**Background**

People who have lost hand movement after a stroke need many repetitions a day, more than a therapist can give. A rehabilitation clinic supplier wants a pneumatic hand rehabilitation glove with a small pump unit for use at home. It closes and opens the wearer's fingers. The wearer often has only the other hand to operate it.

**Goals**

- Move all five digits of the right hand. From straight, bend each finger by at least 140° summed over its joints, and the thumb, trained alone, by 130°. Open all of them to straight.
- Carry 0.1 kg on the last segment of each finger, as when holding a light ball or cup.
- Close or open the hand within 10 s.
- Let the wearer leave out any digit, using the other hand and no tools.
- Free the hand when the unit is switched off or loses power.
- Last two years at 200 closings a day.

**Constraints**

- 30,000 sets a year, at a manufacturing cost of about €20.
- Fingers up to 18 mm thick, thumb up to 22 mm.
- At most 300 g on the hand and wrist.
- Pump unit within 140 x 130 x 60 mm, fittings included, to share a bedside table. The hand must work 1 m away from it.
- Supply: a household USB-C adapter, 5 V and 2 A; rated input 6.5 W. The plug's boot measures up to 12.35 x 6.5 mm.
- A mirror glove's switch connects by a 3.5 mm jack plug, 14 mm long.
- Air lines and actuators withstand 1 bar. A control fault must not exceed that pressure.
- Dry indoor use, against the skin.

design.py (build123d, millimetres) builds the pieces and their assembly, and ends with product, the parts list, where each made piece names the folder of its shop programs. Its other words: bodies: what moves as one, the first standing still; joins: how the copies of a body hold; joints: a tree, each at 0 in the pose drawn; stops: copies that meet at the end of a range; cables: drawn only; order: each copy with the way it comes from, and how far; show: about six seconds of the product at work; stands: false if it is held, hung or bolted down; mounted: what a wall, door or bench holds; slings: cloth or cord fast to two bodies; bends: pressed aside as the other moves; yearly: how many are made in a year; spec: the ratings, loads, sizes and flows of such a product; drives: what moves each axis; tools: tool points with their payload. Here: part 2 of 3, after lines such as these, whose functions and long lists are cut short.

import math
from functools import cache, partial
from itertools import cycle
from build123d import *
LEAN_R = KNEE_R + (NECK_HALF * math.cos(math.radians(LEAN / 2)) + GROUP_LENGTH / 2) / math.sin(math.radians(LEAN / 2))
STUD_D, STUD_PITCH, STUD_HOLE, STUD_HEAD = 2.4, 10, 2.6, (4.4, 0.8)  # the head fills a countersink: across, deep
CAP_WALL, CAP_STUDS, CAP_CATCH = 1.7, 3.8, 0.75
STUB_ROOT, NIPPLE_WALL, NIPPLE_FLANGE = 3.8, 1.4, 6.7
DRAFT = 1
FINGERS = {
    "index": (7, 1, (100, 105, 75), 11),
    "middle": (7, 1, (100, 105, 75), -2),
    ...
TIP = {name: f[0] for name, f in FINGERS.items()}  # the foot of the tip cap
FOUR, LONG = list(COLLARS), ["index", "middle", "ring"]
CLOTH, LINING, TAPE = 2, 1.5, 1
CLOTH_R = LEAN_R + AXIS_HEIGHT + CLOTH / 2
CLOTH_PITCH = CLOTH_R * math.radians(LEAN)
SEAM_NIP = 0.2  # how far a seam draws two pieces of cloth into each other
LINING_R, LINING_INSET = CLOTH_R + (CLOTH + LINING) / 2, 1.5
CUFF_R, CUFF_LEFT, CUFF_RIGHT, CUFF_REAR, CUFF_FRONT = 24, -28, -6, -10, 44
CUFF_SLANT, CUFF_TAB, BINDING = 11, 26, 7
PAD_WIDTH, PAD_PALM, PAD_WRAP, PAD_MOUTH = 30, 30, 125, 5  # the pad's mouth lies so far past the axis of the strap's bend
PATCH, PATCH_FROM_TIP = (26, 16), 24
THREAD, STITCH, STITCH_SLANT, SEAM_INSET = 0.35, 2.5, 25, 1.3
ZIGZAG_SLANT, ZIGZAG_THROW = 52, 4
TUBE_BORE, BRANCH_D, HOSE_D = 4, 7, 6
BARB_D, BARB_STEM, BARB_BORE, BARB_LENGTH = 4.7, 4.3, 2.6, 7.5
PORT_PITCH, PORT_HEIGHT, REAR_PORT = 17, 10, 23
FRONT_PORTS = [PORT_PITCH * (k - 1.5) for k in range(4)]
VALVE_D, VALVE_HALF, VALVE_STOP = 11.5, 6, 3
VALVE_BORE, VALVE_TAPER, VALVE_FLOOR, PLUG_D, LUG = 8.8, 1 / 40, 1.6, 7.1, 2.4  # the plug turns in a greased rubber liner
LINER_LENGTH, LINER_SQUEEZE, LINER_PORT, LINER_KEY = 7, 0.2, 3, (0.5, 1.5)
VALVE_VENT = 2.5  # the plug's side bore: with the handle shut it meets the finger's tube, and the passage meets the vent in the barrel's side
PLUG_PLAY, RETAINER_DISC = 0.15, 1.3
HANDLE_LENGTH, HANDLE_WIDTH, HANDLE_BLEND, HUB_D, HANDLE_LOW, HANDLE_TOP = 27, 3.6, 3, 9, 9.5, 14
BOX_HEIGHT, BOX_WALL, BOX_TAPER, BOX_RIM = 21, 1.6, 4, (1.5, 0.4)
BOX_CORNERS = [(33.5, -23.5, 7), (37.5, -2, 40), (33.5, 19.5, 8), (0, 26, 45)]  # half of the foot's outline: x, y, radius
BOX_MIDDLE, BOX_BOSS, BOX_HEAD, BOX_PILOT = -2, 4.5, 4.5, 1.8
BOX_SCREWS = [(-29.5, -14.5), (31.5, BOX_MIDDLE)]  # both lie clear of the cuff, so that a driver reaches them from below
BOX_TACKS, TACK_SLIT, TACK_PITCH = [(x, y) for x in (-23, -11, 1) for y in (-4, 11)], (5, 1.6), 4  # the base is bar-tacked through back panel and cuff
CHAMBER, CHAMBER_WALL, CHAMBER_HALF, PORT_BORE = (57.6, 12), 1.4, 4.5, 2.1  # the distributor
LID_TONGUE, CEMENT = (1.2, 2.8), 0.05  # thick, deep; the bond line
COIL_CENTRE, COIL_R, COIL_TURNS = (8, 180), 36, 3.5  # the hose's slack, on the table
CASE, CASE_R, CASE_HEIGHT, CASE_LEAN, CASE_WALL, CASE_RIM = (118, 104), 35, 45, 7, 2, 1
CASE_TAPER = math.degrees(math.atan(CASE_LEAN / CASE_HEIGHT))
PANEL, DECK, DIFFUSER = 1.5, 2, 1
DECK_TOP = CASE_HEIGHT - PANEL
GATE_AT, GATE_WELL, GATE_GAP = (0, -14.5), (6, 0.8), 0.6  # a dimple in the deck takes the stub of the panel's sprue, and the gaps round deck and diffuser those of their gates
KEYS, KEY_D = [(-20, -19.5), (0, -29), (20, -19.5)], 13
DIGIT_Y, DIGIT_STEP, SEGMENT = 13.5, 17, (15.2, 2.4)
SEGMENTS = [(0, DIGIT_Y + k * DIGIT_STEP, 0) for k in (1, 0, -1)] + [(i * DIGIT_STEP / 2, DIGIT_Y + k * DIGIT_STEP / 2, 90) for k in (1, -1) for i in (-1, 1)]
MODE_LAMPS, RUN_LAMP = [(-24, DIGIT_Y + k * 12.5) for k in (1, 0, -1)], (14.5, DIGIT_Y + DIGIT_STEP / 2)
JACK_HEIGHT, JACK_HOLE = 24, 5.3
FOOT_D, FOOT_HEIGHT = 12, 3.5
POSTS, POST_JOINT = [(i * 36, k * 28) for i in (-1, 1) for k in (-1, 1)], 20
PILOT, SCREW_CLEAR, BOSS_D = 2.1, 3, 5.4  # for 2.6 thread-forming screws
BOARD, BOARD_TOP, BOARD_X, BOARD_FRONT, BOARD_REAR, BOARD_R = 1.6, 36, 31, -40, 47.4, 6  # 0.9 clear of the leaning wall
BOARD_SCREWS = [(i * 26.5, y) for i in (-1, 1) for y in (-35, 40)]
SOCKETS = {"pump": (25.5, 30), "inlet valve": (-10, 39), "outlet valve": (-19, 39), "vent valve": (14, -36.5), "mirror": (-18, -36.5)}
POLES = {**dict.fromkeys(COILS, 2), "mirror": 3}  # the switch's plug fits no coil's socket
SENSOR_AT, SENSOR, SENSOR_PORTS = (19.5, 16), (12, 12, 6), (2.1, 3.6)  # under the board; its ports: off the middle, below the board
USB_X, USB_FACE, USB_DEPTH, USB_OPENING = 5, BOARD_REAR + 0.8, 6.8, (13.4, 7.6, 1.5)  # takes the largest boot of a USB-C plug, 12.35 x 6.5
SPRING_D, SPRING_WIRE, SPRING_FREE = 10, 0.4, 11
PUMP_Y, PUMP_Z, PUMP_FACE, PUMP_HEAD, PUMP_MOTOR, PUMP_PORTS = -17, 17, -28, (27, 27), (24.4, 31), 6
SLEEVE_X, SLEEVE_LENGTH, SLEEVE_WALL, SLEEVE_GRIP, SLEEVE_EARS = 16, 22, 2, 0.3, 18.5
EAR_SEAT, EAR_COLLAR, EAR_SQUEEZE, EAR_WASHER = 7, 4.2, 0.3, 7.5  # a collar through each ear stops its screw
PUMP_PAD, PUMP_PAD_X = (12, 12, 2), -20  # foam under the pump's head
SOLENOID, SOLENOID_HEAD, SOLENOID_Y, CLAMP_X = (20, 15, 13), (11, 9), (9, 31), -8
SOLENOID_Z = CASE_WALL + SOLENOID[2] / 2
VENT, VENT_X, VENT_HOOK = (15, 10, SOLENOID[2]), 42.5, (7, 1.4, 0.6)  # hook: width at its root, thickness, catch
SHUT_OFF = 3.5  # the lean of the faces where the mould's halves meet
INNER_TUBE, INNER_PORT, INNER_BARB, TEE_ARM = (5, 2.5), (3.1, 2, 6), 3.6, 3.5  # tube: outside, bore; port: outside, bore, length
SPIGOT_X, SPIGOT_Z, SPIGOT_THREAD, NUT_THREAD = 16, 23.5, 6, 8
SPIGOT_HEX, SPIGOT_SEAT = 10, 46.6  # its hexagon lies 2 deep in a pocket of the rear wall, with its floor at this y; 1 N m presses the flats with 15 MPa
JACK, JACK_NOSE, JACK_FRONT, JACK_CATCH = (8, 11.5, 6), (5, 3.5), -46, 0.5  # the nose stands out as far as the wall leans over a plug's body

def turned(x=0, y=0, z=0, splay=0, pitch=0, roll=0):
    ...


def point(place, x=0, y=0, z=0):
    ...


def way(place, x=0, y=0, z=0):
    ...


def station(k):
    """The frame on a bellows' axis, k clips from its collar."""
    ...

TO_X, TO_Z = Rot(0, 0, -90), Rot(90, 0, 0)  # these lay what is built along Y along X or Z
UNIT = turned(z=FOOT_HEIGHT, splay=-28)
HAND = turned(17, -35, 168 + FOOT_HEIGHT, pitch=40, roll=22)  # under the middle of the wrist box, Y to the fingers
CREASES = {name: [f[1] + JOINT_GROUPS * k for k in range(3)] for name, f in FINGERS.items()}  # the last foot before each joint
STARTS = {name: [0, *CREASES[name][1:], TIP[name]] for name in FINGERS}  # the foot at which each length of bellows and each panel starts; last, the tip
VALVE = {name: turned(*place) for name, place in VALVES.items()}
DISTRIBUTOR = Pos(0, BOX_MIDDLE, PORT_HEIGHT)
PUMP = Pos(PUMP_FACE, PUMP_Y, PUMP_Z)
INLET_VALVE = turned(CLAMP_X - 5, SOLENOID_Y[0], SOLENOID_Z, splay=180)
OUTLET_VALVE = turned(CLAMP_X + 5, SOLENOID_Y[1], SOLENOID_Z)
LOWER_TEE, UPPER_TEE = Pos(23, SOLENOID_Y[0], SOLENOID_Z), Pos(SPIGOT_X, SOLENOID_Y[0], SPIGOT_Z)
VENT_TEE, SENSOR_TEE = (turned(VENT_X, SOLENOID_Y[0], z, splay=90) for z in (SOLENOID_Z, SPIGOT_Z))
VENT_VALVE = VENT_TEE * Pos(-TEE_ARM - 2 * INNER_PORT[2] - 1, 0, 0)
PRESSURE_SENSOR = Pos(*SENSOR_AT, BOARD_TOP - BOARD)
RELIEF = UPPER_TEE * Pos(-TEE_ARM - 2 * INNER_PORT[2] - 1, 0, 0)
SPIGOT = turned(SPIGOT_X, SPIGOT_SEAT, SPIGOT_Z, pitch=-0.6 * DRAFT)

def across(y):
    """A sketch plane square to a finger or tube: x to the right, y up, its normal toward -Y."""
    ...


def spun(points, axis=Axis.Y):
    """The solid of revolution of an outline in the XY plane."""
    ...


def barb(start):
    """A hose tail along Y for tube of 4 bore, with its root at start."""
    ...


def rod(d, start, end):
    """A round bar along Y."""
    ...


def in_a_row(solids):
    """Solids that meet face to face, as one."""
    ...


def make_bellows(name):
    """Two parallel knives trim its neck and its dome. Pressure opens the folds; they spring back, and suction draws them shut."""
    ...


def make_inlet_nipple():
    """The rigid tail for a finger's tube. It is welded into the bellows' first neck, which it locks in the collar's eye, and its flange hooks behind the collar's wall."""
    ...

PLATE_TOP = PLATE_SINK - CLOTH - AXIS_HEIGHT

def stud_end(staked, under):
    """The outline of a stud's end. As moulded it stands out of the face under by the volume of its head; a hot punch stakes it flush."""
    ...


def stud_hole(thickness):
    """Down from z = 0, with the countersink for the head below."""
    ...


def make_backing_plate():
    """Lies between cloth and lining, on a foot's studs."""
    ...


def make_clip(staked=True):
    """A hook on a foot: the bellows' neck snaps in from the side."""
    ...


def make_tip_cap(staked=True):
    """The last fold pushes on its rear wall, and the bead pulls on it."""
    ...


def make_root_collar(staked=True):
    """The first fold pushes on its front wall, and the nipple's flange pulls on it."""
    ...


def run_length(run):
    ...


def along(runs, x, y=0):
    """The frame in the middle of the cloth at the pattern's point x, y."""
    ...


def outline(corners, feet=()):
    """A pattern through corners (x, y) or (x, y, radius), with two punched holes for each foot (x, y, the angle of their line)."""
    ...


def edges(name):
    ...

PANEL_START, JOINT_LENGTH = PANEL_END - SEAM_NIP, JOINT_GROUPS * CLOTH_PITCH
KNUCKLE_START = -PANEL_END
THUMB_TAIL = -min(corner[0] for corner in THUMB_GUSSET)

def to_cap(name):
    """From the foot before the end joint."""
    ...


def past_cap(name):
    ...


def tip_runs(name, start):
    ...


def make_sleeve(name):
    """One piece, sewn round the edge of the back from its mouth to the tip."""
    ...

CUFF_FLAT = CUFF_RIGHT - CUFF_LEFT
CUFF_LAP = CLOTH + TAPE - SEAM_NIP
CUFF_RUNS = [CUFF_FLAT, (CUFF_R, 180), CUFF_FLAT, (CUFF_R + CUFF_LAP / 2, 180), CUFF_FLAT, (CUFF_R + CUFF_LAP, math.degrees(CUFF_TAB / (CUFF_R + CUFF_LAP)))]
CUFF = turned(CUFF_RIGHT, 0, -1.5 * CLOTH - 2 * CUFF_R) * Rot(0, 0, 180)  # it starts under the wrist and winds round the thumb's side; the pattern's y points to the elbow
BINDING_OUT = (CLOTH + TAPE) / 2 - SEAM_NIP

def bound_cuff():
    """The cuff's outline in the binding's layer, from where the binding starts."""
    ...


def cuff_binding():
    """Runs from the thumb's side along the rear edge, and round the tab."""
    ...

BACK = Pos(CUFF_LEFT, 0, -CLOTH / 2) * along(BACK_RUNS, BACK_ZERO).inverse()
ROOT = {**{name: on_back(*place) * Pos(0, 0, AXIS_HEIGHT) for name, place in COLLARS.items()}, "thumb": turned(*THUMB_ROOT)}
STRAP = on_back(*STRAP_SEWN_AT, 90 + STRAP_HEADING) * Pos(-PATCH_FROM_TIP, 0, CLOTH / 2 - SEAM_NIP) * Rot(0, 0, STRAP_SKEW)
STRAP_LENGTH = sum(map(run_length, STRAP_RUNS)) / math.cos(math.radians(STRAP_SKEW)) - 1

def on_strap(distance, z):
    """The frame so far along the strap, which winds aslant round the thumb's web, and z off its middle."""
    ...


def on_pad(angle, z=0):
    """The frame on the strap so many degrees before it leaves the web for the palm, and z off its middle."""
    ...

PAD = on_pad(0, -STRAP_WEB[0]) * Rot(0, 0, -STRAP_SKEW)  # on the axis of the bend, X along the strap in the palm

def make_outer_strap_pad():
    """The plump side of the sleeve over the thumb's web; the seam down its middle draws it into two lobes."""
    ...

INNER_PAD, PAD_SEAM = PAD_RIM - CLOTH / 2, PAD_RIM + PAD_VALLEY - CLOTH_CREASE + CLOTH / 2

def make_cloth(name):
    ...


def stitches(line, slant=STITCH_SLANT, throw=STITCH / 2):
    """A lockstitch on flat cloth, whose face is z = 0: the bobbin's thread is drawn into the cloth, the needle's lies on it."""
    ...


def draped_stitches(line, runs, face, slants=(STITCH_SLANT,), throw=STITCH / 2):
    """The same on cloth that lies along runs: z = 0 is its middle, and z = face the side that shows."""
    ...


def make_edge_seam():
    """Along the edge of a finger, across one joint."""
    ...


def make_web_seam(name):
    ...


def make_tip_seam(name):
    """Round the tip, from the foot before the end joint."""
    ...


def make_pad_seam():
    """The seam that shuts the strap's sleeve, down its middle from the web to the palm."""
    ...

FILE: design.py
def make_cuff_seam():
    """The zigzag down the middle of the cuff's binding."""
    tape, runs = cuff_binding()
    middle = offset(bound_cuff(), -BINDING / 2, kind=Kind.INTERSECTION).wire() & tape
    return draped_stitches(Wire(middle.edges()).trim(0.005, 0.995), runs, -TAPE / 2, (ZIGZAG_SLANT, -ZIGZAG_SLANT), ZIGZAG_THROW)


def make_box_seam():
    """The box of stitches at each end of the strap."""
    return stitches(RectangleRounded(PATCH[0] - 1, PATCH[1] - 1, 3).wire(), 0)


def on_finger(name, foot, s=0, x=0, r=CLOTH_R):
    """The frame in which a pattern starts: s past a foot, in the layer of radius r."""
    return ROOT[name] * station(foot + s / CLOTH_PITCH) * Pos(x, 0, LEAN_R - r) * Rot(0, 0, 90)


def panel_place(name, k):
    if (name, k) == ("thumb", 0):
        return on_finger(name, 0) * Pos(-THUMB_TAIL, 0, 0)
    return on_finger(name, STARTS[name][k], PANEL_START)


def lining_place(name, k):
    return on_finger(name, STARTS[name][k], PANEL_START if k else KNUCKLE_START, r=LINING_R)


def seam_place(name, k, side):
    """Along the left (0) or the right (1) edge, across joint k."""
    return on_finger(name, CREASES[name][k], x=edges(name)[side] + (-SEAM_INSET if side else SEAM_INSET))


def plate_place(name, k):
    return ROOT[name] * station(k) * Pos(0, CAP_STUDS if k == TIP[name] else 0, PLATE_TOP)


def sleeve_place(name):
    """Its rim lies under the turned tip of the back."""
    tip = along(tip_runs(name, 0), to_cap(name) + past_cap(name), -sum(edges(name)) / 2)
    return on_finger(name, STARTS[name][2]) * tip * Pos(0, 0, SEAM_NIP - CLOTH / 2) * Rot(0, 0, -90) * Rot(0, 180, 0)


# ================================================================ hand valves and wrist box

VALVE_SHOULDER = VALVE_D / 2 + 0.25


def coned(d, z):
    """The corner at height z of a drafted face that is d across at the ports."""
    return (d + VALVE_TAPER * z) / 2, z


def liner_keys(top, play=0):
    """Two ribs, clear of the tubes' ports, that keep the liner from turning. The vent passes through one."""
    with BuildPart() as part:
        with BuildSketch(Plane.XY.offset(-LINER_LENGTH / 2)):
            Rectangle(VALVE_BORE + 2 * (LINER_KEY[0] + play), LINER_KEY[1] + 2 * play)
        extrude(amount=top + LINER_LENGTH / 2, taper=-0.6 * DRAFT)
    return part.part


def valve_seat():
    """The room for liner and plug, with a lead-in at its top."""
    floor, lead, journal = VALVE_FLOOR - VALVE_HALF, coned(VALVE_BORE, VALVE_HALF - 0.3), PLUG_D + 2 * PLUG_PLAY
    room = spun([(0, -VALVE_HALF), coned(journal, -VALVE_HALF), coned(journal, floor), coned(VALVE_BORE, floor), lead, (lead[0] + 0.1, VALVE_HALF), (0, VALVE_HALF)])
    return TO_Z * room + liner_keys(VALVE_HALF, 0.02)


def make_valve_body():
    lug = LUG / 2 + 0.02
    tails = [Rot(0, 0, a) * (barb(VALVE_SHOULDER) + rod(BRANCH_D - 1, PLUG_D / 2, VALVE_SHOULDER)) for a in (0, 180)]
    seat, passage = valve_seat(), rod(BARB_BORE, -VALVE_SHOULDER - BARB_LENGTH, VALVE_SHOULDER + BARB_LENGTH)
    vent = TO_X * rod(BARB_BORE, PLUG_D / 2, VALVE_D)
    with BuildPart() as part:
        with BuildSketch():
            Circle(VALVE_D / 2)
        extrude(amount=VALVE_HALF + VALVE_STOP, taper=0.7 * DRAFT)
        with BuildSketch():
            Circle(VALVE_D / 2)
        extrude(amount=-VALVE_HALF, taper=0.7 * DRAFT)
        with BuildSketch(Plane.XY.offset(VALVE_HALF)):  # the two pieces of rim that are left stop the handle open and shut
            Circle(coned(VALVE_BORE, VALVE_HALF - 0.3)[0] + 0.1)
            with PolarLocations(0, 2), Locations((-lug, -lug)):
                Rectangle(VALVE_D, VALVE_D, align=Align.MIN)
        extrude(amount=VALVE_STOP, mode=Mode.SUBTRACT)
        add(tails)
        add([seat, passage, vent], mode=Mode.SUBTRACT)
    return part.part


def liner_bore():
    d, half = PLUG_D - 2 * LINER_SQUEEZE, LINER_LENGTH / 2
    return TO_Z * spun([(0, -half), coned(d, -half), coned(d, half), (0, half)])


def make_valve_liner():
    """Squeezed by a fifth between plug and barrel, it seals round all three ports and holds the handle where it is set."""
    d, half = VALVE_BORE + 0.06, LINER_LENGTH / 2
    sleeve, keys = TO_Z * spun([(0, -half), coned(d, -half), coned(d, half), (0, half)]), liner_keys(half)
    holes = [liner_bore(), rod(LINER_PORT, -VALVE_BORE, VALVE_BORE), TO_X * rod(LINER_PORT, 2, VALVE_BORE)]
    with BuildPart() as part:
        add([sleeve, keys])
        add(holes, mode=Mode.SUBTRACT)
    return part.part


def plug_core():
    """The hollow in the handle's hub."""
    return TO_Z * spun([(0, 2.6), (1.7, 2.6), (1.8, VALVE_HALF + 1.5), (2.6, VALVE_HALF + 2), (2.8, HANDLE_TOP), (0, HANDLE_TOP)])


def make_valve_plug(staked=True):
    """The stud at its foot is staked into the retainer."""
    low, step = -VALVE_HALF - PLUG_PLAY, VALVE_HALF - 1
    foot, journal = coned(PLUG_D, low + 0.8), coned(VALVE_BORE - 2 * PLUG_PLAY, step)
    stem = TO_Z * spun([*stud_end(staked, low - RETAINER_DISC)[::-1], (STUD_D / 2 + 0.03, low), (foot[0] - 0.4, low), foot, coned(PLUG_D, step), journal, (HUB_D / 2, HANDLE_TOP), (0, HANDLE_TOP)])
    core, passage, vent = plug_core(), rod(BARB_BORE, -VALVE_BORE, VALVE_BORE), TO_X * rod(VALVE_VENT, -VALVE_BORE, 0)
    with BuildPart() as part:
        add(stem)
        with BuildSketch(Plane.XY.offset(HANDLE_TOP)) as handle:
            SlotOverall(HANDLE_LENGTH, HANDLE_WIDTH + 0.2, rotation=90)
            Circle(HUB_D / 2 + 0.2)
            fillet(handle.vertices().filter_by(lambda v: 1 < abs(v.Y) < HUB_D), HANDLE_BLEND)
        extrude(amount=HANDLE_LOW - HANDLE_TOP, taper=DRAFT)
        with BuildSketch(Plane.XY.offset(HANDLE_LOW)):  # the two lugs that ride on the barrel and meet its stops
            Rectangle(LUG, VALVE_D)
        extrude(amount=VALVE_HALF + PLUG_PLAY / 2 - HANDLE_LOW, taper=DRAFT / 2)
        add([core, passage, vent], mode=Mode.SUBTRACT)
    return part.part


def make_valve_retainer():
    """Staked against the foot of the plug, it keeps the plug in the barrel."""
    sink = stud_hole(RETAINER_DISC)
    with BuildPart() as part:
        Cylinder(VALVE_D / 2, RETAINER_DISC, align=(Align.CENTER, Align.CENTER, Align.MAX))
        add(sink, mode=Mode.SUBTRACT)
    return part.part


def box_outline(inset=0, z=0):
    corners = BOX_CORNERS + [(-x, y, r) for x, y, r in BOX_CORNERS[-2::-1]]
    return Pos(0, 0, z) * offset(outline(corners), -inset - z * math.tan(math.radians(BOX_TAPER))) if inset or z else outline(corners)


def box_body(inset=0):
    foot = box_outline(inset)
    with BuildPart() as part:
        extrude(foot, BOX_HEIGHT - (inset + BOX_RIM[1] if inset else 0), dir=(0, 0, 1), taper=BOX_TAPER)
        fillet(part.edges().group_by(Axis.Z)[-1], 0.5 if inset else 0.9)
    return part.part


BOX_PORTS = [(x, 1, BRANCH_D) for x in FRONT_PORTS] + [(-REAR_PORT, -1, BRANCH_D), (REAR_PORT, -1, HOSE_D)]
BOX_RIBS, BOX_SLOT = (-14, 14), 0.5  # the room round a tube in the cover's wall


def make_wrist_box_cover():
    body, room, field = box_body(), box_body(BOX_WALL), box_outline(BOX_RIM[0], BOX_HEIGHT)
    ceiling, within = BOX_HEIGHT - BOX_WALL - BOX_RIM[1], box_body(BOX_WALL / 2)
    pilots = peg(BOX_SCREWS, BOX_PILOT, BOX_BOSS, ceiling)
    with BuildPart() as posts:
        with BuildSketch(Plane.XY.offset(ceiling)):
            with Locations(*[(x + math.copysign(2, x), y) for x, y in BOX_SCREWS]):
                SlotOverall(9, 5)
        extrude(amount=BOX_BOSS - ceiling, taper=DRAFT / 2)
        add(within, mode=Mode.INTERSECT)
    with BuildPart() as part:
        add(body)
        with BuildSketch():  # a raised strip in the middle of each end
            with Locations((0, BOX_MIDDLE)):
                RectangleRounded(2 * BOX_CORNERS[1][0] - 0.5, 7, 1)
        extrude(amount=BOX_HEIGHT - 7, taper=BOX_TAPER - 1)
        add(room, mode=Mode.SUBTRACT)
        extrude(field, BOX_RIM[1], dir=(0, 0, -1), mode=Mode.SUBTRACT)
        add(posts.part)
        with BuildSketch(Plane.XY.offset(ceiling)):  # ribs that hold the distributor down
            with Locations(*[(x, BOX_MIDDLE) for x in BOX_RIBS]):
                Rectangle(1, CHAMBER[1])
        extrude(amount=PORT_HEIGHT + CHAMBER_HALF + CHAMBER_WALL - ceiling, taper=DRAFT / 2)
        add(pilots, mode=Mode.SUBTRACT)
        for x, side, d in BOX_PORTS:
            with BuildSketch(across(side * 12)):
                with Locations((x, PORT_HEIGHT)):
                    Circle(d / 2 + BOX_SLOT)
                    Trapezoid(d + 2 * BOX_SLOT + 0.4, PORT_HEIGHT, 90 - DRAFT * 1.2, align=(Align.CENTER, Align.MAX))
            extrude(amount=-side * 16, mode=Mode.SUBTRACT)
    return part.part


def make_wrist_box_base():
    plate, seat = box_outline(BOX_WALL + 0.3), PORT_HEIGHT - CHAMBER_HALF
    with BuildPart() as part:
        extrude(plate, BOX_WALL, dir=(0, 0, 1))
        with BuildSketch():
            with Locations(*BOX_TACKS), GridLocations(TACK_PITCH, 0, 2, 1):
                SlotOverall(*TACK_SLIT, rotation=90)
        extrude(amount=BOX_WALL, mode=Mode.SUBTRACT)
        with BuildSketch(Plane.XY.offset(BOX_WALL)):  # fences that close the tubes' slots from behind
            with Locations((0, 16), (0, -19)):
                Rectangle(58, 1.2)
        extrude(amount=PORT_HEIGHT - BOX_WALL - 1, taper=DRAFT / 2)
        for x, side, d in BOX_PORTS:
            with Locations((x, side * 17, PORT_HEIGHT)):
                Cylinder(d / 2 + 0.2, 8, rotation=(90, 0, 0), mode=Mode.SUBTRACT)
        with BuildSketch(Plane.XY.offset(BOX_WALL)):  # cradles for the distributor
            with Locations(*[(x, BOX_MIDDLE) for x in (BOX_RIBS[0] - 2, BOX_RIBS[1] + 2)]):
                Rectangle(1.2, CHAMBER[1] + 5)
        extrude(amount=seat + 2.5 - BOX_WALL, taper=DRAFT / 2)
        with Locations((0, BOX_MIDDLE, seat)):
            Box(CHAMBER[0], CHAMBER[1] + 0.2, 3, align=(Align.CENTER, Align.CENTER, Align.MIN), mode=Mode.SUBTRACT)
        with BuildSketch(Plane.XY.offset(BOX_WALL)):
            with Locations(*BOX_SCREWS):
                Circle(3.25)
        extrude(amount=BOX_BOSS - BOX_WALL, taper=DRAFT / 2)
        with Locations(*BOX_SCREWS):
            Cylinder(BOX_HEAD / 2, 2 * (BOX_BOSS - 2), mode=Mode.SUBTRACT)
            Cylinder(1.25, 2 * BOX_BOSS, mode=Mode.SUBTRACT)
    return part.part


def chamber_room():
    with BuildPart() as part:
        with BuildSketch(Plane.XY.offset(CHAMBER_HALF)):
            RectangleRounded(CHAMBER[0] - 2 * CHAMBER_WALL, CHAMBER[1] - 2 * CHAMBER_WALL, 0.6)
        extrude(amount=CHAMBER_WALL - 2 * CHAMBER_HALF, taper=DRAFT / 2)
    return part.part


def port_place(x, side):
    return Pos(x, 0, 0) * Rot(0, 0, 90 - 90 * side)


def port_bore(end):
    """It widens outward by its pin's draft."""
    return spun([(0, 0), (PORT_BORE / 2, 0), (PORT_BORE / 2 + end * math.tan(math.radians(0.6 * DRAFT)), end), (0, end)])


def make_distributor():
    """One air chamber with the hose's inlet and five outlets."""
    places = [port_place(x, side) for x, side, _ in BOX_PORTS]
    tails, room = [p * barb(CHAMBER[1] / 2) for p in places], chamber_room()
    bores = [p * port_bore(CHAMBER[1] / 2 + BARB_LENGTH) for p in places]
    with BuildPart() as part:
        with BuildSketch():
            RectangleRounded(*CHAMBER, 1)
        extrude(amount=CHAMBER_HALF, both=True, taper=DRAFT / 2)
        add(tails)
        add([room, *bores], mode=Mode.SUBTRACT)
    return part.part


def make_distributor_lid():
    """Solvent-cemented on the rim and round its tongue: 530 mm2 of bond for 45 N."""
    length, width = (size - 2 * (CHAMBER_WALL + CEMENT) for size in CHAMBER)
    with BuildPart() as part:
        with BuildSketch():
            RectangleRounded(length, width, 0.6)
        extrude(amount=-LID_TONGUE[1], taper=DRAFT / 2)
        chamfer(part.edges().group_by(Axis.Z)[0], 0.3)
        with BuildSketch():
            Rectangle(length - 2 * LID_TONGUE[0], width - 2 * LID_TONGUE[0])
        extrude(amount=-LID_TONGUE[1], taper=-DRAFT, mode=Mode.SUBTRACT)
        with BuildSketch():
            RectangleRounded(*CHAMBER, 1)
        extrude(amount=CHAMBER_WALL)
    return part.part


# ================================================================ tubes

def bend(start, end, via=()):
    """The free run of a soft tube; its ends are (point, the way the tube leaves it)."""
    (a, u), (b, v) = start, end
    return Edge.make_spline([a, *map(Vector, via), b], [u, -v], scale=False)


def swept(edges, size):
    """A tube of (outside, bore) along edges that follow one another."""
    lengths = []
    for edge in edges:
        with BuildPart() as length:
            with BuildSketch(Plane(edge @ 0, z_dir=edge % 0)):
                Circle(size[0] / 2)
                Circle(size[1] / 2, mode=Mode.SUBTRACT)
            sweep(path=edge)
        lengths.append(length.part)
    return in_a_row(lengths)


def tube(start, end, via=(), size=(BRANCH_D, TUBE_BORE), grip=BARB_LENGTH - 2):
    """A soft tube from one tail to another; each is (root, the way it points)."""
    (a, u), (b, v) = start, end
    if not via and u.cross(b - a).length < 0.01:
        return swept([Edge.make_line(a, b)], size)
    return swept([Edge.make_line(a, a + u * grip), bend((a + u * grip, u), (b + v * grip, v), via), Edge.make_line(b + v * grip, b)], size)


def tail(place, root, x=0, y=0, z=0):
    """The tail that starts root along the direction x, y, z of a frame."""
    return point(place, root * x, root * y, root * z), way(place, x, y, z)


def make_finger_tube(name):
    return tube(tail(VALVE[name], VALVE_SHOULDER, y=1), tail(ROOT[name], STUB_ROOT, y=-1))


def make_feed_tube(name):
    port = DISTRIBUTOR * Pos(FRONT_PORTS[list(FINGERS).index(name)], 0, 0)
    (a, u), (b, v) = tail(port, CHAMBER[1] / 2, y=1), tail(VALVE[name], VALVE_SHOULDER, y=-1)
    inside, grip = a + u * min(14, 0.4 * (b - a).length), b + v * (BARB_LENGTH - 2)
    return swept([Edge.make_line(a, inside), bend((inside, u), (grip, v)), Edge.make_line(grip, b)], (BRANCH_D, TUBE_BORE))


def make_thumb_loop():
    port = tail(DISTRIBUTOR * Pos(-REAR_PORT, 0, 0), CHAMBER[1] / 2, y=-1)
    return tube(port, tail(VALVE["thumb"], VALVE_SHOULDER, y=-1), [(-28, -41, 9.5), (-46, -53, 8.5), (-63, -43, 7)], grip=16)


SPIGOT_FLANGE, SPIGOT_COLLAR = 3.5, 9  # from its seat to the end of the hexagon, and to the root of the barb

def make_hose():
    """1.3 m from the pump unit to the wrist box; its slack lies coiled on the table."""
    (a, u), (b, v) = tail(UNIT * SPIGOT, SPIGOT_COLLAR, y=1), tail(HAND * DISTRIBUTOR * Pos(REAR_PORT, 0, 0), CHAMBER[1] / 2, y=-1)
    pitch, r = HOSE_D + 0.4, HOSE_D / 2
    turn = Edge.make_helix(pitch, pitch / 2, COIL_R, center=(*COIL_CENTRE, r + 0.2))
    coil = [Pos(*COIL_CENTRE, k * pitch / 2) * Rot(0, 0, 180 * k) * Pos(-COIL_CENTRE[0], -COIL_CENTRE[1]) * turn for k in range(int(2 * COIL_TURNS))]
    spigot, box = a + u * BARB_LENGTH, b + v * 18
    lead = bend((spigot, u), (coil[0] @ 0, -(coil[0] % 0)), [(47.5, 68, 20), (45.5, 96, 9), (44.5, 130, r + 0.6)])
    hook = Edge.make_tangent_arc(box, v, (43, -55, 132))
    rise = bend((coil[-1] @ 1, coil[-1] % 1), (hook @ 1, hook % 1), [(-18, 142, 37), (10, 100, 57), (36, 55, 79), (43.5, 0, 101)])
    return swept([Edge.make_line(a, spigot), lead, *coil, rise, hook, Edge.make_line(b, box)], (HOSE_D, TUBE_BORE))


# ================================================================ pump unit

def case_outline(inset, z):
    inset += CASE_LEAN * (1 - z / CASE_HEIGHT)
    with BuildSketch(Plane.XY.offset(z)) as sketch:
        RectangleRounded(CASE[0] - 2 * inset, CASE[1] - 2 * inset, CASE_R - inset)
    return sketch.sketch


def case_body(inset=0):
    top = case_outline(inset, CASE_HEIGHT)
    with BuildPart() as part:
        extrude(top, CASE_HEIGHT - inset, dir=(0, 0, -1), taper=CASE_TAPER)
        fillet(part.edges().group_by(Axis.Z)[0], 3 - inset)
    return part.part


def peg(places, d, start, end, draft=0.6 * DRAFT):
    """Round bosses or core pins along Z, d across at start and thinner toward end."""
    with BuildPart() as part:
        with BuildSketch(Plane.XY.offset(start)):
            with Locations(*places):
                Circle(d / 2)
        extrude(amount=end - start, taper=draft)
    return part.part


SLEEVE_SCREWS = [(SLEEVE_X, PUMP_Y + s * SLEEVE_EARS) for s in (-1, 1)]
CLAMP_SCREW, CLAMP_Z = (CLAMP_X, sum(SOLENOID_Y) / 2), CASE_WALL + SOLENOID[2]
EAR_STOP = PUMP_Z + SLEEVE_WALL / 2 - EAR_SQUEEZE
USB_Z = BOARD_TOP + 1.6


def screw_wells():
    return peg(POSTS, 6.2, 0, POST_JOINT - 2) + peg(POSTS, SCREW_CLEAR, POST_JOINT - 2, POST_JOINT, 0)


def wall_openings(side):
    """What passes through the front (-1) or the rear wall (1)."""
    with BuildPart() as part:
        with BuildSketch(across(side * (-JACK_FRONT - 0.2))):
            if side < 0:
                with Locations((0, JACK_HEIGHT)):
                    Circle(JACK_HOLE / 2)
            else:
                with Locations((USB_X, USB_Z)):
                    RectangleRounded(*USB_OPENING)
        extrude(amount=-side * 40)
        if side > 0:
            with BuildSketch(Plane(SPIGOT * TO_Z)):
                RegularPolygon(SPIGOT_HEX / 2 + 0.05, 6, major_radius=False)
            extrude(amount=-40, taper=-1.2 * DRAFT)
            with BuildSketch(across(SPIGOT_SEAT)):
                with Locations((SPIGOT_X, SPIGOT_Z)):
                    Circle(SPIGOT_THREAD / 2 + 0.2)
            extrude(amount=CASE_WALL + 0.2, both=True)
    return part.part


def spigot_pad():
    """Carries the wall on behind the spigot's pocket, and gives its nut a square seat."""
    r = SPIGOT_HEX / 2 + CASE_WALL
    with BuildPart() as part:
        with BuildSketch(Plane(SPIGOT * TO_Z).offset(CASE_WALL)):
            Circle(r)
            Trapezoid(2 * r + 0.6, SPIGOT_Z / 2 + 3, 90 - 1.2 * DRAFT, align=(Align.CENTER, Align.MAX))
        extrude(amount=-CASE_LEAN)
    return part.part


VENT_MIDDLE = tuple(point(VENT_VALVE, -VENT[0] / 2))[:2]


def hook_pair(corners):
    """An outline (x from the vent valve's middle, z) on both sides of it, as wide as a hook."""
    with BuildPart() as part:
        with BuildSketch(across(VENT_MIDDLE[1])):
            with Locations((VENT_X, 0)):
                for side in (-1, 1):
                    Polygon([(side * x, z) for x, z in corners[::side]], align=None)
        extrude(amount=VENT_HOOK[0], both=True)
        with BuildSketch():
            with Locations(VENT_MIDDLE):
                Rectangle(2 * VENT[1], VENT_HOOK[0])
        extrude(amount=2 * VENT[2], taper=SHUT_OFF, mode=Mode.INTERSECT)
    return part.part


HOOK_FACE, HOOK_CATCH_Z = VENT[1] / 2 + 0.1, CASE_WALL + VENT[2]


def hook_windows():
    """The openings in the floor under the vent valve's two catches."""
    inner, top = HOOK_FACE - VENT_HOOK[2] - 0.8, HOOK_CATCH_Z
    return hook_pair([(inner - top * math.tan(math.radians(SHUT_OFF)), 0), (HOOK_FACE + 0.15, 0), (HOOK_FACE, top), (inner, top)])


def vent_hooks():
    """Two arms that snap over the vent valve."""
    (_, thick, catch), half, top = VENT_HOOK, HOOK_FACE, HOOK_CATCH_Z
    return hook_pair([(half, CASE_WALL), (half + thick + 0.3, CASE_WALL), (half + thick, top + 2.2), (half + 0.4, top + 2.2), (half - catch, top + 0.4), (half - catch, top), (half, top)])


def make_case():
    body, room, within, recess = case_body(), case_body(CASE_WALL), case_body(CASE_WALL / 2), case_outline(CASE_RIM, CASE_HEIGHT)
    ears = PUMP_Z - SLEEVE_WALL / 2
    bosses = [peg(POSTS, 9.2, CASE_WALL, POST_JOINT + 1), peg(SLEEVE_SCREWS, EAR_SEAT, CASE_WALL, ears), peg(SLEEVE_SCREWS, EAR_COLLAR, ears, EAR_STOP),
              peg([CLAMP_SCREW], BOSS_D + 0.3, CASE_WALL, CLAMP_Z - 0.2), vent_hooks(), spigot_pad() & within]
    holes = [screw_wells(), peg(POSTS, 6, POST_JOINT, POST_JOINT + 1, -15), peg(SLEEVE_SCREWS, PILOT, EAR_STOP, CASE_WALL + 2), peg([CLAMP_SCREW], PILOT, CLAMP_Z, CASE_WALL),
             wall_openings(-1), wall_openings(1), hook_windows()]
    with BuildPart() as cradle:  # the mirror jack snaps in between two walls
        back, half = JACK_FRONT + JACK[1] + 0.1, JACK[0] / 2 + 0.1
        with BuildSketch(Plane.XY.offset(JACK_HEIGHT + 1)):
            Polygon((half, -60), (half + 1.1, -60), (half + 1.1, back + 2), (half, back + 2), (half - JACK_CATCH, back + 0.5), (half - JACK_CATCH, back), (half, back), align=None)
            mirror(about=Plane.YZ)
        extrude(amount=CASE_WALL - JACK_HEIGHT - 1, taper=-0.6 * DRAFT)
        with BuildSketch(Plane.XY.offset(CASE_WALL)):
            with Locations((0, back - 3)):
                Rectangle(1.35, 20, align=(Align.CENTER, Align.MAX))
        extrude(amount=JACK_HEIGHT - JACK[2] / 2 - CASE_WALL, taper=DRAFT / 2)
        add(within, mode=Mode.INTERSECT)
    with BuildPart() as part:
        add(body)
        add(room, mode=Mode.SUBTRACT)
        extrude(recess, PANEL, dir=(0, 0, -1), taper=CASE_TAPER, mode=Mode.SUBTRACT)
        add([cradle.part, *bosses])
        with BuildSketch(Plane.XY.offset(CASE_WALL)):  # fences round the solenoids' frames
            with Locations(*[tuple(point(v, -SOLENOID[0] / 2))[:2] for v in (INLET_VALVE, OUTLET_VALVE)]):
                Rectangle(SOLENOID[0] + 2.6, SOLENOID[1] + 2.6)
                Rectangle(SOLENOID[0] + 0.2, SOLENOID[1] + 0.2, mode=Mode.SUBTRACT)
                Rectangle(SOLENOID[0] + 3, 9, mode=Mode.SUBTRACT)
        extrude(amount=2.5)
        add(holes, mode=Mode.SUBTRACT)
        with BuildSketch():  # the pump breathes through these slots
            with Locations((-38, 8)), GridLocations(3.5, 0, 4, 1):
                SlotOverall(14, 1.5, rotation=90)
        extrude(amount=CASE_WALL, mode=Mode.SUBTRACT)
    return part.part


def segment_places():
    return [Location((x, y, 0), a) for x, y, a in SEGMENTS]


def lamp_windows(gap):
    """The digit's seven segments, three mode lamps and the running lamp."""
    length, half = SEGMENT[0] / 2 + gap * 1.4, SEGMENT[1] / 2 + gap
    with BuildSketch() as sketch:
        with Locations(*segment_places()):
            Polygon((-length, 0), (half - length, -half), (length - half, -half), (length, 0), (length - half, half), (half - length, half), align=None)
        with Locations(*MODE_LAMPS):
            Circle(1.5 + gap)
        with Locations(RUN_LAMP):
            Rectangle(4.5 + 2 * gap, 2 * half)
    return sketch.sketch


def diffuser_outline(gap):
    with BuildSketch() as sketch:
        with Locations((-4.5, DIGIT_Y)):
            RectangleRounded(47 + 2 * gap, 41 + 2 * gap, 2)
    return sketch.sketch


def post_cores():
    return peg(POSTS, 3.4, DECK_TOP, POST_JOINT + 11.5)


def gate_well():
    return peg([GATE_AT], GATE_WELL[0], DECK_TOP, DECK_TOP - GATE_WELL[1], 30)


def make_deck():
    """Carries the panel and the board, and masks each lamp from its neighbours."""
    under = DECK_TOP - DECK
    plate, recess, floor = case_outline(CASE_WALL + GATE_GAP, under), Pos(0, 0, DECK_TOP) * diffuser_outline(GATE_GAP), Pos(0, 0, under) * diffuser_outline(GATE_GAP + DIFFUSER)
    lamps = [*MODE_LAMPS, RUN_LAMP]
    bosses = [peg(POSTS, 6.2, under, POST_JOINT), peg(BOARD_SCREWS, BOSS_D, under, BOARD_TOP), peg(lamps, 6.6, under, BOARD_TOP + 0.3), peg(KEYS, SPRING_D + 3, under, under - 2.5),
              peg([GATE_AT], GATE_WELL[0] + DECK, under, under - GATE_WELL[1], 30)]
    holes = [post_cores(), gate_well(), peg(POSTS, PILOT, POST_JOINT, POST_JOINT + 10), peg(BOARD_SCREWS, PILOT, BOARD_TOP, DECK_TOP), peg(lamps, 4, BOARD_TOP, DECK_TOP), peg(KEYS, SPRING_D + 0.6, under - 3, DECK_TOP)]
    with BuildPart() as part:
        extrude(plate, DECK, dir=(0, 0, 1))
        extrude(floor, DIFFUSER / 2, dir=(0, 0, -1), taper=30)
        extrude(recess, DIFFUSER, dir=(0, 0, -1), mode=Mode.SUBTRACT)
        add(bosses)
        with BuildSketch(Plane.XY.offset(under)):
            with Locations(*segment_places()):
                SlotOverall(12.4, 5.4)
            with Locations((RUN_LAMP[0] - 3, RUN_LAMP[1])):
                Rectangle(4, 5.4)
        extrude(amount=BOARD_TOP + 0.3 - under, taper=DRAFT / 2)
        with BuildSketch(Plane.XY.offset(BOARD_TOP)):
            with Locations(*segment_places()):
                SlotOverall(9.8, 2.8)
        extrude(amount=DECK_TOP - BOARD_TOP, taper=DRAFT / 2, mode=Mode.SUBTRACT)
        with BuildSketch(Plane.XY.offset(under)):  # a finger that holds the mirror jack in its cradle
            with Locations((0, JACK_FRONT + 2.5)):
                Rectangle(6, 1.4)
        extrude(amount=JACK_HEIGHT + JACK[2] / 2 - under, taper=DRAFT / 2)
        add(holes, mode=Mode.SUBTRACT)
    return part.part


def make_top_panel():
    plate, windows = case_outline(CASE_RIM + 0.1, DECK_TOP), Pos(0, 0, DECK_TOP) * lamp_windows(0.05)
    with BuildPart() as part:
        extrude(plate, PANEL, dir=(0, 0, 1))
        extrude(windows, PANEL, dir=(0, 0, 1), mode=Mode.SUBTRACT)
        with BuildSketch(Plane.XY.offset(CASE_HEIGHT)):  # a ring that the finger finds marks each touch key
            with Locations(*KEYS):
                Circle(KEY_D / 2)
                Circle(KEY_D / 2 - 0.7, mode=Mode.SUBTRACT)
        extrude(amount=-0.3, mode=Mode.SUBTRACT)
    return part.part


def make_diffuser():
    """Milky bars that bring the lamps' light up flush with the panel."""
    plate, bars = diffuser_outline(0), lamp_windows(-0.05)
    with BuildPart() as part:
        extrude(plate, DIFFUSER, dir=(0, 0, -1))
        extrude(bars, PANEL, dir=(0, 0, 1))
    return part.part


SOCKET_PITCH = 2  # JST PH


def make_board():
    with BuildPart() as part:
        with BuildSketch():
            with Locations((0, (BOARD_FRONT + BOARD_REAR) / 2)):
                RectangleRounded(2 * BOARD_X, BOARD_REAR - BOARD_FRONT, BOARD_R)
            with Locations(*BOARD_SCREWS):
                Circle(SCREW_CLEAR / 2, mode=Mode.SUBTRACT)
            for name, place in SOCKETS.items():
                with Locations(place), GridLocations(SOCKET_PITCH, 0, POLES[name], 1):
                    Circle(0.375, mode=Mode.SUBTRACT)
            with Locations((USB_X, USB_FACE - 4.5)), GridLocations(8.64, 3.8, 2, 2):  # for the legs of the USB socket's shell
                SlotOverall(1.2, 0.6, rotation=90, mode=Mode.SUBTRACT)
        extrude(amount=BOARD)
    return part.part


def make_touch_spring():
    with BuildPart() as part:
        with BuildSketch():
            Circle(SPRING_D / 2)
            Circle(SPRING_D / 2 - SPRING_WIRE, mode=Mode.SUBTRACT)
        extrude(amount=DECK_TOP - BOARD_TOP)
    return part.part


def make_pump_sleeve():
    """Hangs the pump on two rubber ears."""
    with BuildPart() as part:
        with BuildSketch():
            SlotOverall(2 * SLEEVE_EARS + 10, 10, rotation=90)
            with GridLocations(0, 2 * SLEEVE_EARS, 1, 2):
                Circle(EAR_COLLAR / 2 + 0.1, mode=Mode.SUBTRACT)
        extrude(amount=SLEEVE_WALL / 2, both=True)
        Cylinder(PUMP_MOTOR[0] / 2 + SLEEVE_WALL, SLEEVE_LENGTH, rotation=(0, 90, 0))
        Cylinder(PUMP_MOTOR[0] / 2 - SLEEVE_GRIP, SLEEVE_LENGTH, rotation=(0, 90, 0), mode=Mode.SUBTRACT)
    return part.part


def make_solenoid_clamp():
    span = SOLENOID_Y[1] - SOLENOID_Y[0] + SOLENOID[1] + 0.4
    with BuildPart() as part:
        with BuildSketch():
            RectangleRounded(9, span + 3, 1)
            Circle(SCREW_CLEAR / 2, mode=Mode.SUBTRACT)
        extrude(amount=2)
        with BuildSketch():
            with GridLocations(0, span + 1.5, 1, 2):
                Rectangle(7, 1.5)
        extrude(amount=-2.5)
    return part.part


# ---- bought units of the pump unit

PUMP_LENGTH = PUMP_HEAD[1] + PUMP_MOTOR[1]
PUMP_TAGS = [(PUMP_LENGTH + 3, 0, s * 8) for s in (1, -1)]


def ported(body, ports, depth=2):
    """A unit with barbed tails for the inner tube, each (frame, root) along the frame's Y."""
    d, bore, length = INNER_PORT
    tail = spun([(0, -2), (d / 2, -2), (d / 2, length - 2.5), (INNER_BARB / 2, length - 2.5), (bore / 2 + 0.25, length), (0, length)])
    tails = [p * Pos(0, root, 0) * tail for p, root in ports]
    bores = [p * rod(bore, root - depth, root + length) for p, root in ports]
    with BuildPart() as part:
        add([body, *tails])
        add(bores, mode=Mode.SUBTRACT)
    return part.part


def make_air_pump():
    with BuildPart() as part:
        with BuildSketch(Plane.YZ):
            Circle(PUMP_HEAD[0] / 2)
        extrude(amount=PUMP_HEAD[1])
        with BuildSketch(Plane.YZ):
            Circle(PUMP_MOTOR[0] / 2)
        extrude(amount=PUMP_LENGTH)
        chamfer(part.edges().filter_by(GeomType.CIRCLE).group_by(Axis.X)[-1], 0.8)
        with Locations((PUMP_LENGTH, 0, 0)):
            Cylinder(3.2, 3, rotation=(0, 90, 0))
        with Locations(*PUMP_TAGS):
            Box(6, 2, 0.4, align=(Align.MAX, Align.CENTER, Align.CENTER))
    return ported(part.part, [(Pos(0, 0, s * PUMP_PORTS) * Rot(0, 0, 90), 0) for s in (1, -1)])


SOLENOID_PINS = [(-SOLENOID[0] + 3, s * 2.5, SOLENOID[2] / 2 + 2.5) for s in (-1, 1)]
SOLENOID_COMMON = Pos(SOLENOID_HEAD[1] / 2, 0, 0)


def make_solenoid_valve():
    """The port on top is common: at rest it is open to the rear port, under power to the front one."""
    with BuildPart() as part:
        Box(*SOLENOID, align=(Align.MAX, Align.CENTER, Align.CENTER))
        with Locations((-SOLENOID[0] / 2, 0, 0)):
            Box(SOLENOID[0] - 3, SOLENOID[1], SOLENOID[2] - 2.4, mode=Mode.SUBTRACT)
            Cylinder(SOLENOID[2] / 2 - 0.8, SOLENOID[0], rotation=(0, 90, 0))
        with BuildSketch(Plane.YZ):
            Circle(SOLENOID_HEAD[0] / 2)
        extrude(amount=SOLENOID_HEAD[1])
        with Locations(*SOLENOID_PINS):
            Cylinder(0.4, 3, align=(Align.CENTER, Align.CENTER, Align.MAX))
    return ported(part.part, [(TO_X, SOLENOID_HEAD[1]), (Rot(0, 0, 90), SOLENOID[0]), (SOLENOID_COMMON * TO_Z, SOLENOID_HEAD[0] / 2)])


VENT_PINS = [(-VENT[0] + 2, s * 2, VENT[2] / 2 + 2.5) for s in (-1, 1)]


def make_vent_valve():
    """Open to the room until its coil shuts it."""
    with BuildPart() as part:
        Box(*VENT, align=(Align.MAX, Align.CENTER, Align.CENTER))
        with Locations((-VENT[0] / 2, 0, 0)):
            Box(VENT[0] - 3, VENT[1], VENT[2] - 2.4, mode=Mode.SUBTRACT)
            Cylinder(VENT[1] / 2 - 0.3, VENT[0], rotation=(0, 90, 0))
        with Locations(*VENT_PINS):
            Cylinder(0.4, 3, align=(Align.CENTER, Align.CENTER, Align.MAX))
    return ported(part.part, [(TO_X, 0)])


def make_pressure_sensor():
    """It hangs under the board; one port takes the tube, and the other is open to the room."""
    with BuildPart() as part:
        Box(*SENSOR, align=(Align.CENTER, Align.CENTER, Align.MAX))
        with GridLocations(SENSOR[0] + 2.8, 2.54, 2, 4):
            Box(3, 1, 0.8, align=(Align.CENTER, Align.CENTER, Align.MAX))
    return ported(part.part, [(turned(s * SENSOR_PORTS[0], 0, -SENSOR_PORTS[1], 180), SENSOR[1] / 2) for s in (-1, 1)])


def make_tee():
    body = TO_X * rod(INNER_TUBE[0], -TEE_ARM, TEE_ARM) + rod(INNER_TUBE[0] - 0.4, 0, TEE_ARM)
    return ported(body, [(Rot(0, 0, a), TEE_ARM) for a in (-90, 0, 90)], TEE_ARM + 0.5)


def make_relief_valve():
    return ported(TO_X * spun([(0, 0), (4, 0), (4, -9), (3, -10), (1, -10), (1, -8.5), (0, -8.5)]), [(TO_X, 0)])


def make_silencer():
    with BuildPart() as part:
        with BuildSketch(Plane.YZ):
            Circle(4.5)
        extrude(amount=-8)
        with BuildSketch(Plane.YZ):
            Circle(INNER_PORT[0] / 2 - 0.2)
        extrude(amount=-INNER_PORT[2] - 0.5, mode=Mode.SUBTRACT)
    return part.part


SPIGOT_SHANK = 10


def knurled(start, end):
    with BuildPart() as part:
        with BuildSketch(across(end)):
            Circle(5.5)
            with PolarLocations(5.6, 24):
                Circle(0.4, mode=Mode.SUBTRACT)
        extrude(amount=end - start)
    return part.part


def make_air_spigot():
    """A bulkhead fitting whose hose is clamped by a nut; y = 0 is its seat. The wall's pocket holds its hexagon against both nuts."""
    with BuildPart() as hexagon:
        with BuildSketch(Plane.XZ):
            RegularPolygon(SPIGOT_HEX / 2, 6, major_radius=False)
        extrude(amount=-SPIGOT_FLANGE)
    body = rod(SPIGOT_THREAD, -SPIGOT_SHANK, 0) + rod(NUT_THREAD, 0, SPIGOT_COLLAR) + hexagon.part + barb(SPIGOT_COLLAR)
    return ported(body, [(Rot(0, 0, 180), SPIGOT_SHANK)], SPIGOT_SHANK + SPIGOT_COLLAR + BARB_LENGTH)


def make_hose_nut():
    """Turned by hand, it squeezes the hose's wall by a third against the barb."""
    start, grip = SPIGOT_FLANGE + 1, SPIGOT_COLLAR + BARB_LENGTH - 2.8
    throat, end = BARB_D / 2 + (HOSE_D - TUBE_BORE) / 3, grip + 2
    bore = spun([(0, start), (NUT_THREAD / 2, start), (NUT_THREAD / 2, grip - 3), (throat - 0.1, grip), (throat - 0.1, end - 0.5), (throat + 0.4, end), (0, end)])
    with BuildPart() as part:
        add(knurled(start, end))
        add(bore, mode=Mode.SUBTRACT)
    return part.part


def make_spigot_nut():
    with BuildPart() as part:
        with BuildSketch():
            RegularPolygon(5, 6, major_radius=False)
            Circle(SPIGOT_THREAD / 2, mode=Mode.SUBTRACT)
        extrude(amount=5.2)
        with BuildSketch(Plane.XY.offset(5.2)):  # the nylon ring
            Circle(4.5)
            Circle(SPIGOT_THREAD / 2, mode=Mode.SUBTRACT)
        extrude(amount=1.8)
    return part.part


JACK_TAGS = [(s * 2, JACK[1] - 2, JACK[2] / 2 + 2) for s in (-1, 1)]


def make_mirror_jack():
    with BuildPart() as part:
        Box(*JACK, align=(Align.CENTER, Align.MIN, Align.CENTER))
        with BuildSketch(Plane.XZ):
            Circle(JACK_NOSE[0] / 2)
        extrude(amount=JACK_NOSE[1])
        Cylinder(1.8, 2 * JACK[1] - 1, rotation=(90, 0, 0), mode=Mode.SUBTRACT)  # for a 3.5 mm jack plug, 14 long
        with Locations(*JACK_TAGS):
            Box(1.2, 0.3, 2, align=(Align.CENTER, Align.CENTER, Align.MAX))
    return part.part


def make_usb_socket():
    with BuildPart() as part:
        with BuildSketch(Plane.XZ):
            RectangleRounded(8.94, 3.2, 1.2)
        extrude(amount=USB_DEPTH)
        with BuildSketch(Plane.XZ):
            RectangleRounded(8.34, 2.56, 1)  # USB-C
            Rectangle(6.69, 0.7, mode=Mode.SUBTRACT)
        extrude(amount=6.2, mode=Mode.SUBTRACT)
    return part.part


SOCKET_HEIGHT, PLUG_HEIGHT = 6, 8


def make_board_socket(poles=2):
    """JST PH, hanging under the board; the slot is its key."""
    top, row = (Align.CENTER, Align.CENTER, Align.MAX), (poles - 1) * SOCKET_PITCH
    with BuildPart() as part:
        Box(row + 3.9, 4.5, SOCKET_HEIGHT, align=top)
        with Locations((0, 0, -1.5)):
            Box(row + 2.9, 3.5, SOCKET_HEIGHT, align=top, mode=Mode.SUBTRACT)
        with Locations((0, 2, -1.5)):
            Box(1.2, 1, SOCKET_HEIGHT, align=top, mode=Mode.SUBTRACT)
        with GridLocations(SOCKET_PITCH, 0, poles, 1):
            Cylinder(0.32, 3, align=(Align.CENTER, Align.CENTER, Align.MIN))
    return part.part


def make_lead_plug(poles=2):
    top, row = (Align.CENTER, Align.CENTER, Align.MAX), (poles - 1) * SOCKET_PITCH
    with BuildPart() as part:
        with Locations((0, 0, -1.5)):
            Box(row + 2.92, 3.52, PLUG_HEIGHT - 1.5, align=top)
        with Locations((0, 1.9, -1.5)):
            Box(1, 0.6, PLUG_HEIGHT - 1.5, align=top)
        with Locations((0, 0, 1 - PLUG_HEIGHT)):
            Box(row + 3.8, 4.4, 1, align=top)
    return part.part


def make_foot():
    with BuildPart() as part:
        Cone(FOOT_D / 2 - 0.8, FOOT_D / 2, FOOT_HEIGHT, align=(Align.CENTER, Align.CENTER, Align.MAX))
    return part.part


def make_pump_pad():
    with BuildPart() as part:
        Box(*PUMP_PAD, align=(Align.CENTER, Align.CENTER, Align.MIN))
    return part.part


def make_hose_tie():
    """A cable tie, drawn tight behind the barb, with its tail cut flush."""
    r = HOSE_D / 2 - 0.1  # it squeezes the hose's wall by a quarter
    with BuildPart() as part:
        with BuildSketch(Plane.XZ):
            Circle(r + 1)
            Circle(r, mode=Mode.SUBTRACT)
        extrude(amount=2.5 / 2, both=True)
        with Locations((0, 0, r + 0.2)):
            Box(5, 4.7, 3.6, align=(Align.CENTER, Align.CENTER, Align.MIN))
    return part.part


def make_screw(d, length, washer=0):
    """A pan-head thread-forming screw; some have a washer under the head."""
    head, high = 1.88 * d, 0.83 * d
    body = TO_Z * spun([(0, -length), (0.1 * d, -length), (d / 2, 0.8 * d - length), (d / 2, 0), (head / 2, 0), (head / 2, 0.58 * high), (head / 3, high), (0, high)])
    with BuildPart() as part:
        add(body)
        if washer:
            Cylinder(washer / 2, 0.7, align=(Align.CENTER, Align.CENTER, Align.MIN))
        with BuildSketch(Plane.XY.offset(high)):
            Rectangle(d, 0.22 * d)
            Rectangle(0.22 * d, d)
        extrude(amount=-high / 2, mode=Mode.SUBTRACT)
    return part.part


# name: from, to, by way of
INNER_TUBES = {
    "Suction tube": (tail(PUMP * Pos(0, 0, PUMP_PORTS), 0, x=-1), tail(INLET_VALVE * SOLENOID_COMMON, SOLENOID_HEAD[0] / 2, z=1), [(-42, -9, 24.5), (-37, 3, 27.5), (-25, 8.5, 28.5)]),
    "Pressure tube": (tail(PUMP * Pos(0, 0, -PUMP_PORTS), 0, x=-1), tail(OUTLET_VALVE * SOLENOID_COMMON, SOLENOID_HEAD[0] / 2, z=1), [(-43, -8, 12), (-40, 8, 16), (-27, 20, 23), (-14, 25, 27), (-4, 29.5, 27.5)]),
    "Inlet valve tube": (tail(INLET_VALVE, SOLENOID[0], x=-1), tail(LOWER_TEE, TEE_ARM, x=-1), []),
    "Outlet valve tube": (tail(OUTLET_VALVE, SOLENOID_HEAD[1], x=1), tail(LOWER_TEE, TEE_ARM, y=1), [(19.5, 27.5, SOLENOID_Z)]),
    "Lower link tube": (tail(LOWER_TEE, TEE_ARM, x=1), tail(VENT_TEE, TEE_ARM, y=1), []),
    "Vent tube": (tail(VENT_TEE, TEE_ARM, x=-1), tail(VENT_VALVE, 0, x=1), []),
    "Riser tube": (tail(VENT_TEE, TEE_ARM, x=1), tail(SENSOR_TEE, TEE_ARM, x=1), [(VENT_X + 0.7, 23.8, 10.7), (VENT_X + 1, 26, 16), (VENT_X + 0.7, 23.8, 21.3)]),
    "Upper link tube": (tail(SENSOR_TEE, TEE_ARM, y=1), tail(UPPER_TEE, TEE_ARM, x=1), []),
    # Its loop lies beside the board, and pays out as the top is lifted.
    "Sensor tube": (tail(SENSOR_TEE, TEE_ARM, x=-1), tail(PRESSURE_SENSOR * Pos(SENSOR_PORTS[0], 0, -SENSOR_PORTS[1]), SENSOR[1] / 2, y=-1),
                    [(42.5, -16, 24), (49.5, -18.5, 35), (52.5, -12, 37.5), (51, 2, 35.5), (50.5, 16.5, 34.5), (45.5, 19.5, 35.5), (36, 12, 38), (36.5, 0, 33.5), (28.5, -4, 30.5)]),
    "Relief tube": (tail(UPPER_TEE, TEE_ARM, x=-1), tail(RELIEF, 0, x=1), []),
    "Spigot tube": (tail(UPPER_TEE, TEE_ARM, y=1), tail(SPIGOT, SPIGOT_SHANK, y=-1), []),
}


def make_inner_tube(name):
    return tube(*INNER_TUBES[name], INNER_TUBE, INNER_PORT[2])


# ================================================================ assembly

def length_place(name, k):
    return ROOT[name] * station(STARTS[name][k] + 1)


FEET = [(name, k) for name in FINGERS for k in range(TIP[name] + 1)]
CLIPS = [(name, k) for name, k in FEET if 0 < k < TIP[name]]
EDGE_SEAMS = [(name, 1, side) for name in FOUR for side in (0, 1)] + [("thumb", 1, 0), ("index", 0, 0), ("little", 0, 1)]
STRAP_BOXES = (PATCH_FROM_TIP, STRAP_LENGTH - PATCH_FROM_TIP + 5)
CUFF_BINDING = CUFF * along(CUFF_RUNS, CUFF_FLAT + run_length(CUFF_RUNS[1]) / 3) * Pos(0, 0, -BINDING_OUT)
FLIP, FACE_UP = Rot(180, 0, 0), Rot(0, 180, 0)
UNDER_BOARD = BOARD_TOP - BOARD

if __name__ == "__main__":
    clip, cap, collar, plate, nipple = make_clip(), make_tip_cap(), make_root_collar(), make_backing_plate(), make_inlet_nipple()
    patch, box_seam, edge_seam = make_cloth("Hook patch"), make_box_seam(), make_edge_seam()
    valve_body, liner, valve_plug, retainer = make_valve_body(), make_valve_liner(), make_valve_plug(), make_valve_retainer()
    solenoid, tee, spring, socket, lead_plug, foot = make_solenoid_valve(), make_tee(), make_touch_spring(), make_board_socket(), make_lead_plug(), make_foot()
    box_screw, screw, case_screw = make_screw(2.2, 8), make_screw(2.6, 8), make_screw(2.6, 10)
    pump_screw = make_screw(2.6, 10, EAR_WASHER)
    assembly = Compound(children=[
        HAND * CUFF * make_cloth("Cuff"),  # Cuff-1
        HAND * CUFF_BINDING * make_cloth("Cuff binding"),  # Cuff binding-1
        HAND * CUFF_BINDING * make_cuff_seam(),  # Cuff seam-1
        HAND * BACK * make_cloth("Back panel"),  # Back panel-1
        HAND * STRAP * make_cloth("Palm strap"),  # Palm strap-1
        HAND * PAD * make_outer_strap_pad(),  # Outer strap pad-1
        HAND * on_pad(PAD_WRAP, INNER_PAD) * make_cloth("Inner strap pad"),  # Inner strap pad-1
        HAND * on_strap(STRAP_BOXES[1], SEAM_NIP - (CLOTH + TAPE) / 2) * Pos(-PATCH[0] / 2, 0, 0) * patch,  # Hook patch-1
        HAND * CUFF * Pos(CUFF_FLAT / 2, 10 - CUFF_FRONT, -CUFF_LAP / 2) * Rot(0, 0, 90) * patch,  # Hook patch-2
        *[HAND * on_strap(d, CLOTH / 2) * box_seam for d in STRAP_BOXES],  # Box seam
        HAND * on_pad(PAD_WRAP, PAD_SEAM) * make_pad_seam(),  # Pad seam-1

        *[HAND * seam_place(*row) * edge_seam for row in EDGE_SEAMS],  # Edge seam
        HAND * panel_place("middle", 0) * make_web_seam("middle"),  # Middle web seam-1
        HAND * panel_place("ring", 0) * make_web_seam("ring"),  # Ring web seam-1
        HAND * panel_place("little", 0) * make_web_seam("little"),  # Little web seam-1
        *[HAND * on_finger(name, STARTS[name][2]) * make_tip_seam("index") for name in LONG],  # Finger tip seam
        HAND * on_finger("little", STARTS["little"][2]) * make_tip_seam("little"),  # Little tip seam-1
        HAND * on_finger("thumb", STARTS["thumb"][2]) * make_tip_seam("thumb"),  # Thumb tip seam-1
        HAND * panel_place("index", 0) * make_cloth("Index knuckle panel"),  # Index knuckle panel-1
        HAND * panel_place("middle", 0) * make_cloth("Middle knuckle panel"),  # Middle knuckle panel-1
        HAND * panel_place("ring", 0) * make_cloth("Ring knuckle panel"),  # Ring knuckle panel-1
        HAND * panel_place("little", 0) * make_cloth("Little knuckle panel"),  # Little knuckle panel-1
        HAND * panel_place("thumb", 0) * make_cloth("Thumb knuckle panel"),  # Thumb knuckle panel-1
        *[HAND * panel_place(name, 1) * make_cloth("Finger joint panel") for name in FOUR],  # Finger joint panel
        HAND * panel_place("thumb", 1) * make_cloth("Thumb joint panel"),  # Thumb joint panel-1
        *[HAND * panel_place(name, 2) * make_cloth("Finger tip panel") for name in LONG],  # Finger tip panel
        HAND * panel_place("little", 2) * make_cloth("Little tip panel"),  # Little tip panel-1
        HAND * panel_place("thumb", 2) * make_cloth("Thumb tip panel"),  # Thumb tip panel-1
        HAND * lining_place("index", 0) * make_cloth("Index lining"),  # Index lining-1
        HAND * lining_place("middle", 0) * make_cloth("Middle lining"),  # Middle lining-1
        HAND * lining_place("ring", 0) * make_cloth("Ring lining"),  # Ring lining-1
        HAND * lining_place("little", 0) * make_cloth("Little lining"),  # Little lining-1
        HAND * lining_place("thumb", 0) * make_cloth("Thumb lining"),  # Thumb lining-1
        *[HAND * lining_place(name, 1) * make_cloth("Finger joint lining") for name in FOUR],  # Finger joint lining
        HAND * lining_place("thumb", 1) * make_cloth("Thumb joint lining"),  # Thumb joint lining-1
        *[HAND * lining_place(name, 2) * make_cloth("Finger tip lining") for name in LONG],  # Finger tip lining
        HAND * lining_place("little", 2) * make_cloth("Little tip lining"),  # Little tip lining-1
        HAND * lining_place("thumb", 2) * make_cloth("Thumb tip lining"),  # Thumb tip lining-1
        *[HAND * sleeve_place(name) * make_sleeve("Finger sleeve") for name in LONG],  # Finger sleeve
        HAND * sleeve_place("little") * make_sleeve("Little sleeve"),  # Little sleeve-1
        HAND * sleeve_place("thumb") * make_sleeve("Thumb sleeve"),  # Thumb sleeve-1
        *[HAND * length_place(name, 0) * make_bellows("Root bellows") for name in FOUR],  # Root bellows
        *[HAND * length_place(name, 1) * make_bellows("Bellows") for name in FINGERS],  # Bellows
        HAND * length_place("thumb", 0) * make_bellows("Bellows"),  # Bellows-6
        *[HAND * length_place(name, 2) * make_bellows("Tip bellows") for name in [*LONG, "thumb"]],  # Tip bellows
        HAND * length_place("little", 2) * make_bellows("Little tip bellows"),  # Little tip bellows-1
        *[HAND * ROOT[name] * nipple for name in FINGERS],  # Inlet nipple
        *[HAND * ROOT[name] * station(k) * clip for name, k in CLIPS],  # Clip
        *[HAND * plate_place(name, k) * plate for name, k in FEET],  # Backing plate
        *[HAND * ROOT[name] * collar for name in FINGERS],  # Root collar
        *[HAND * ROOT[name] * station(TIP[name]) * cap for name in FINGERS],  # Tip cap
        *[HAND * place * valve_body for place in VALVE.values()],  # Valve body
        *[HAND * place * liner for place in VALVE.values()],  # Valve liner
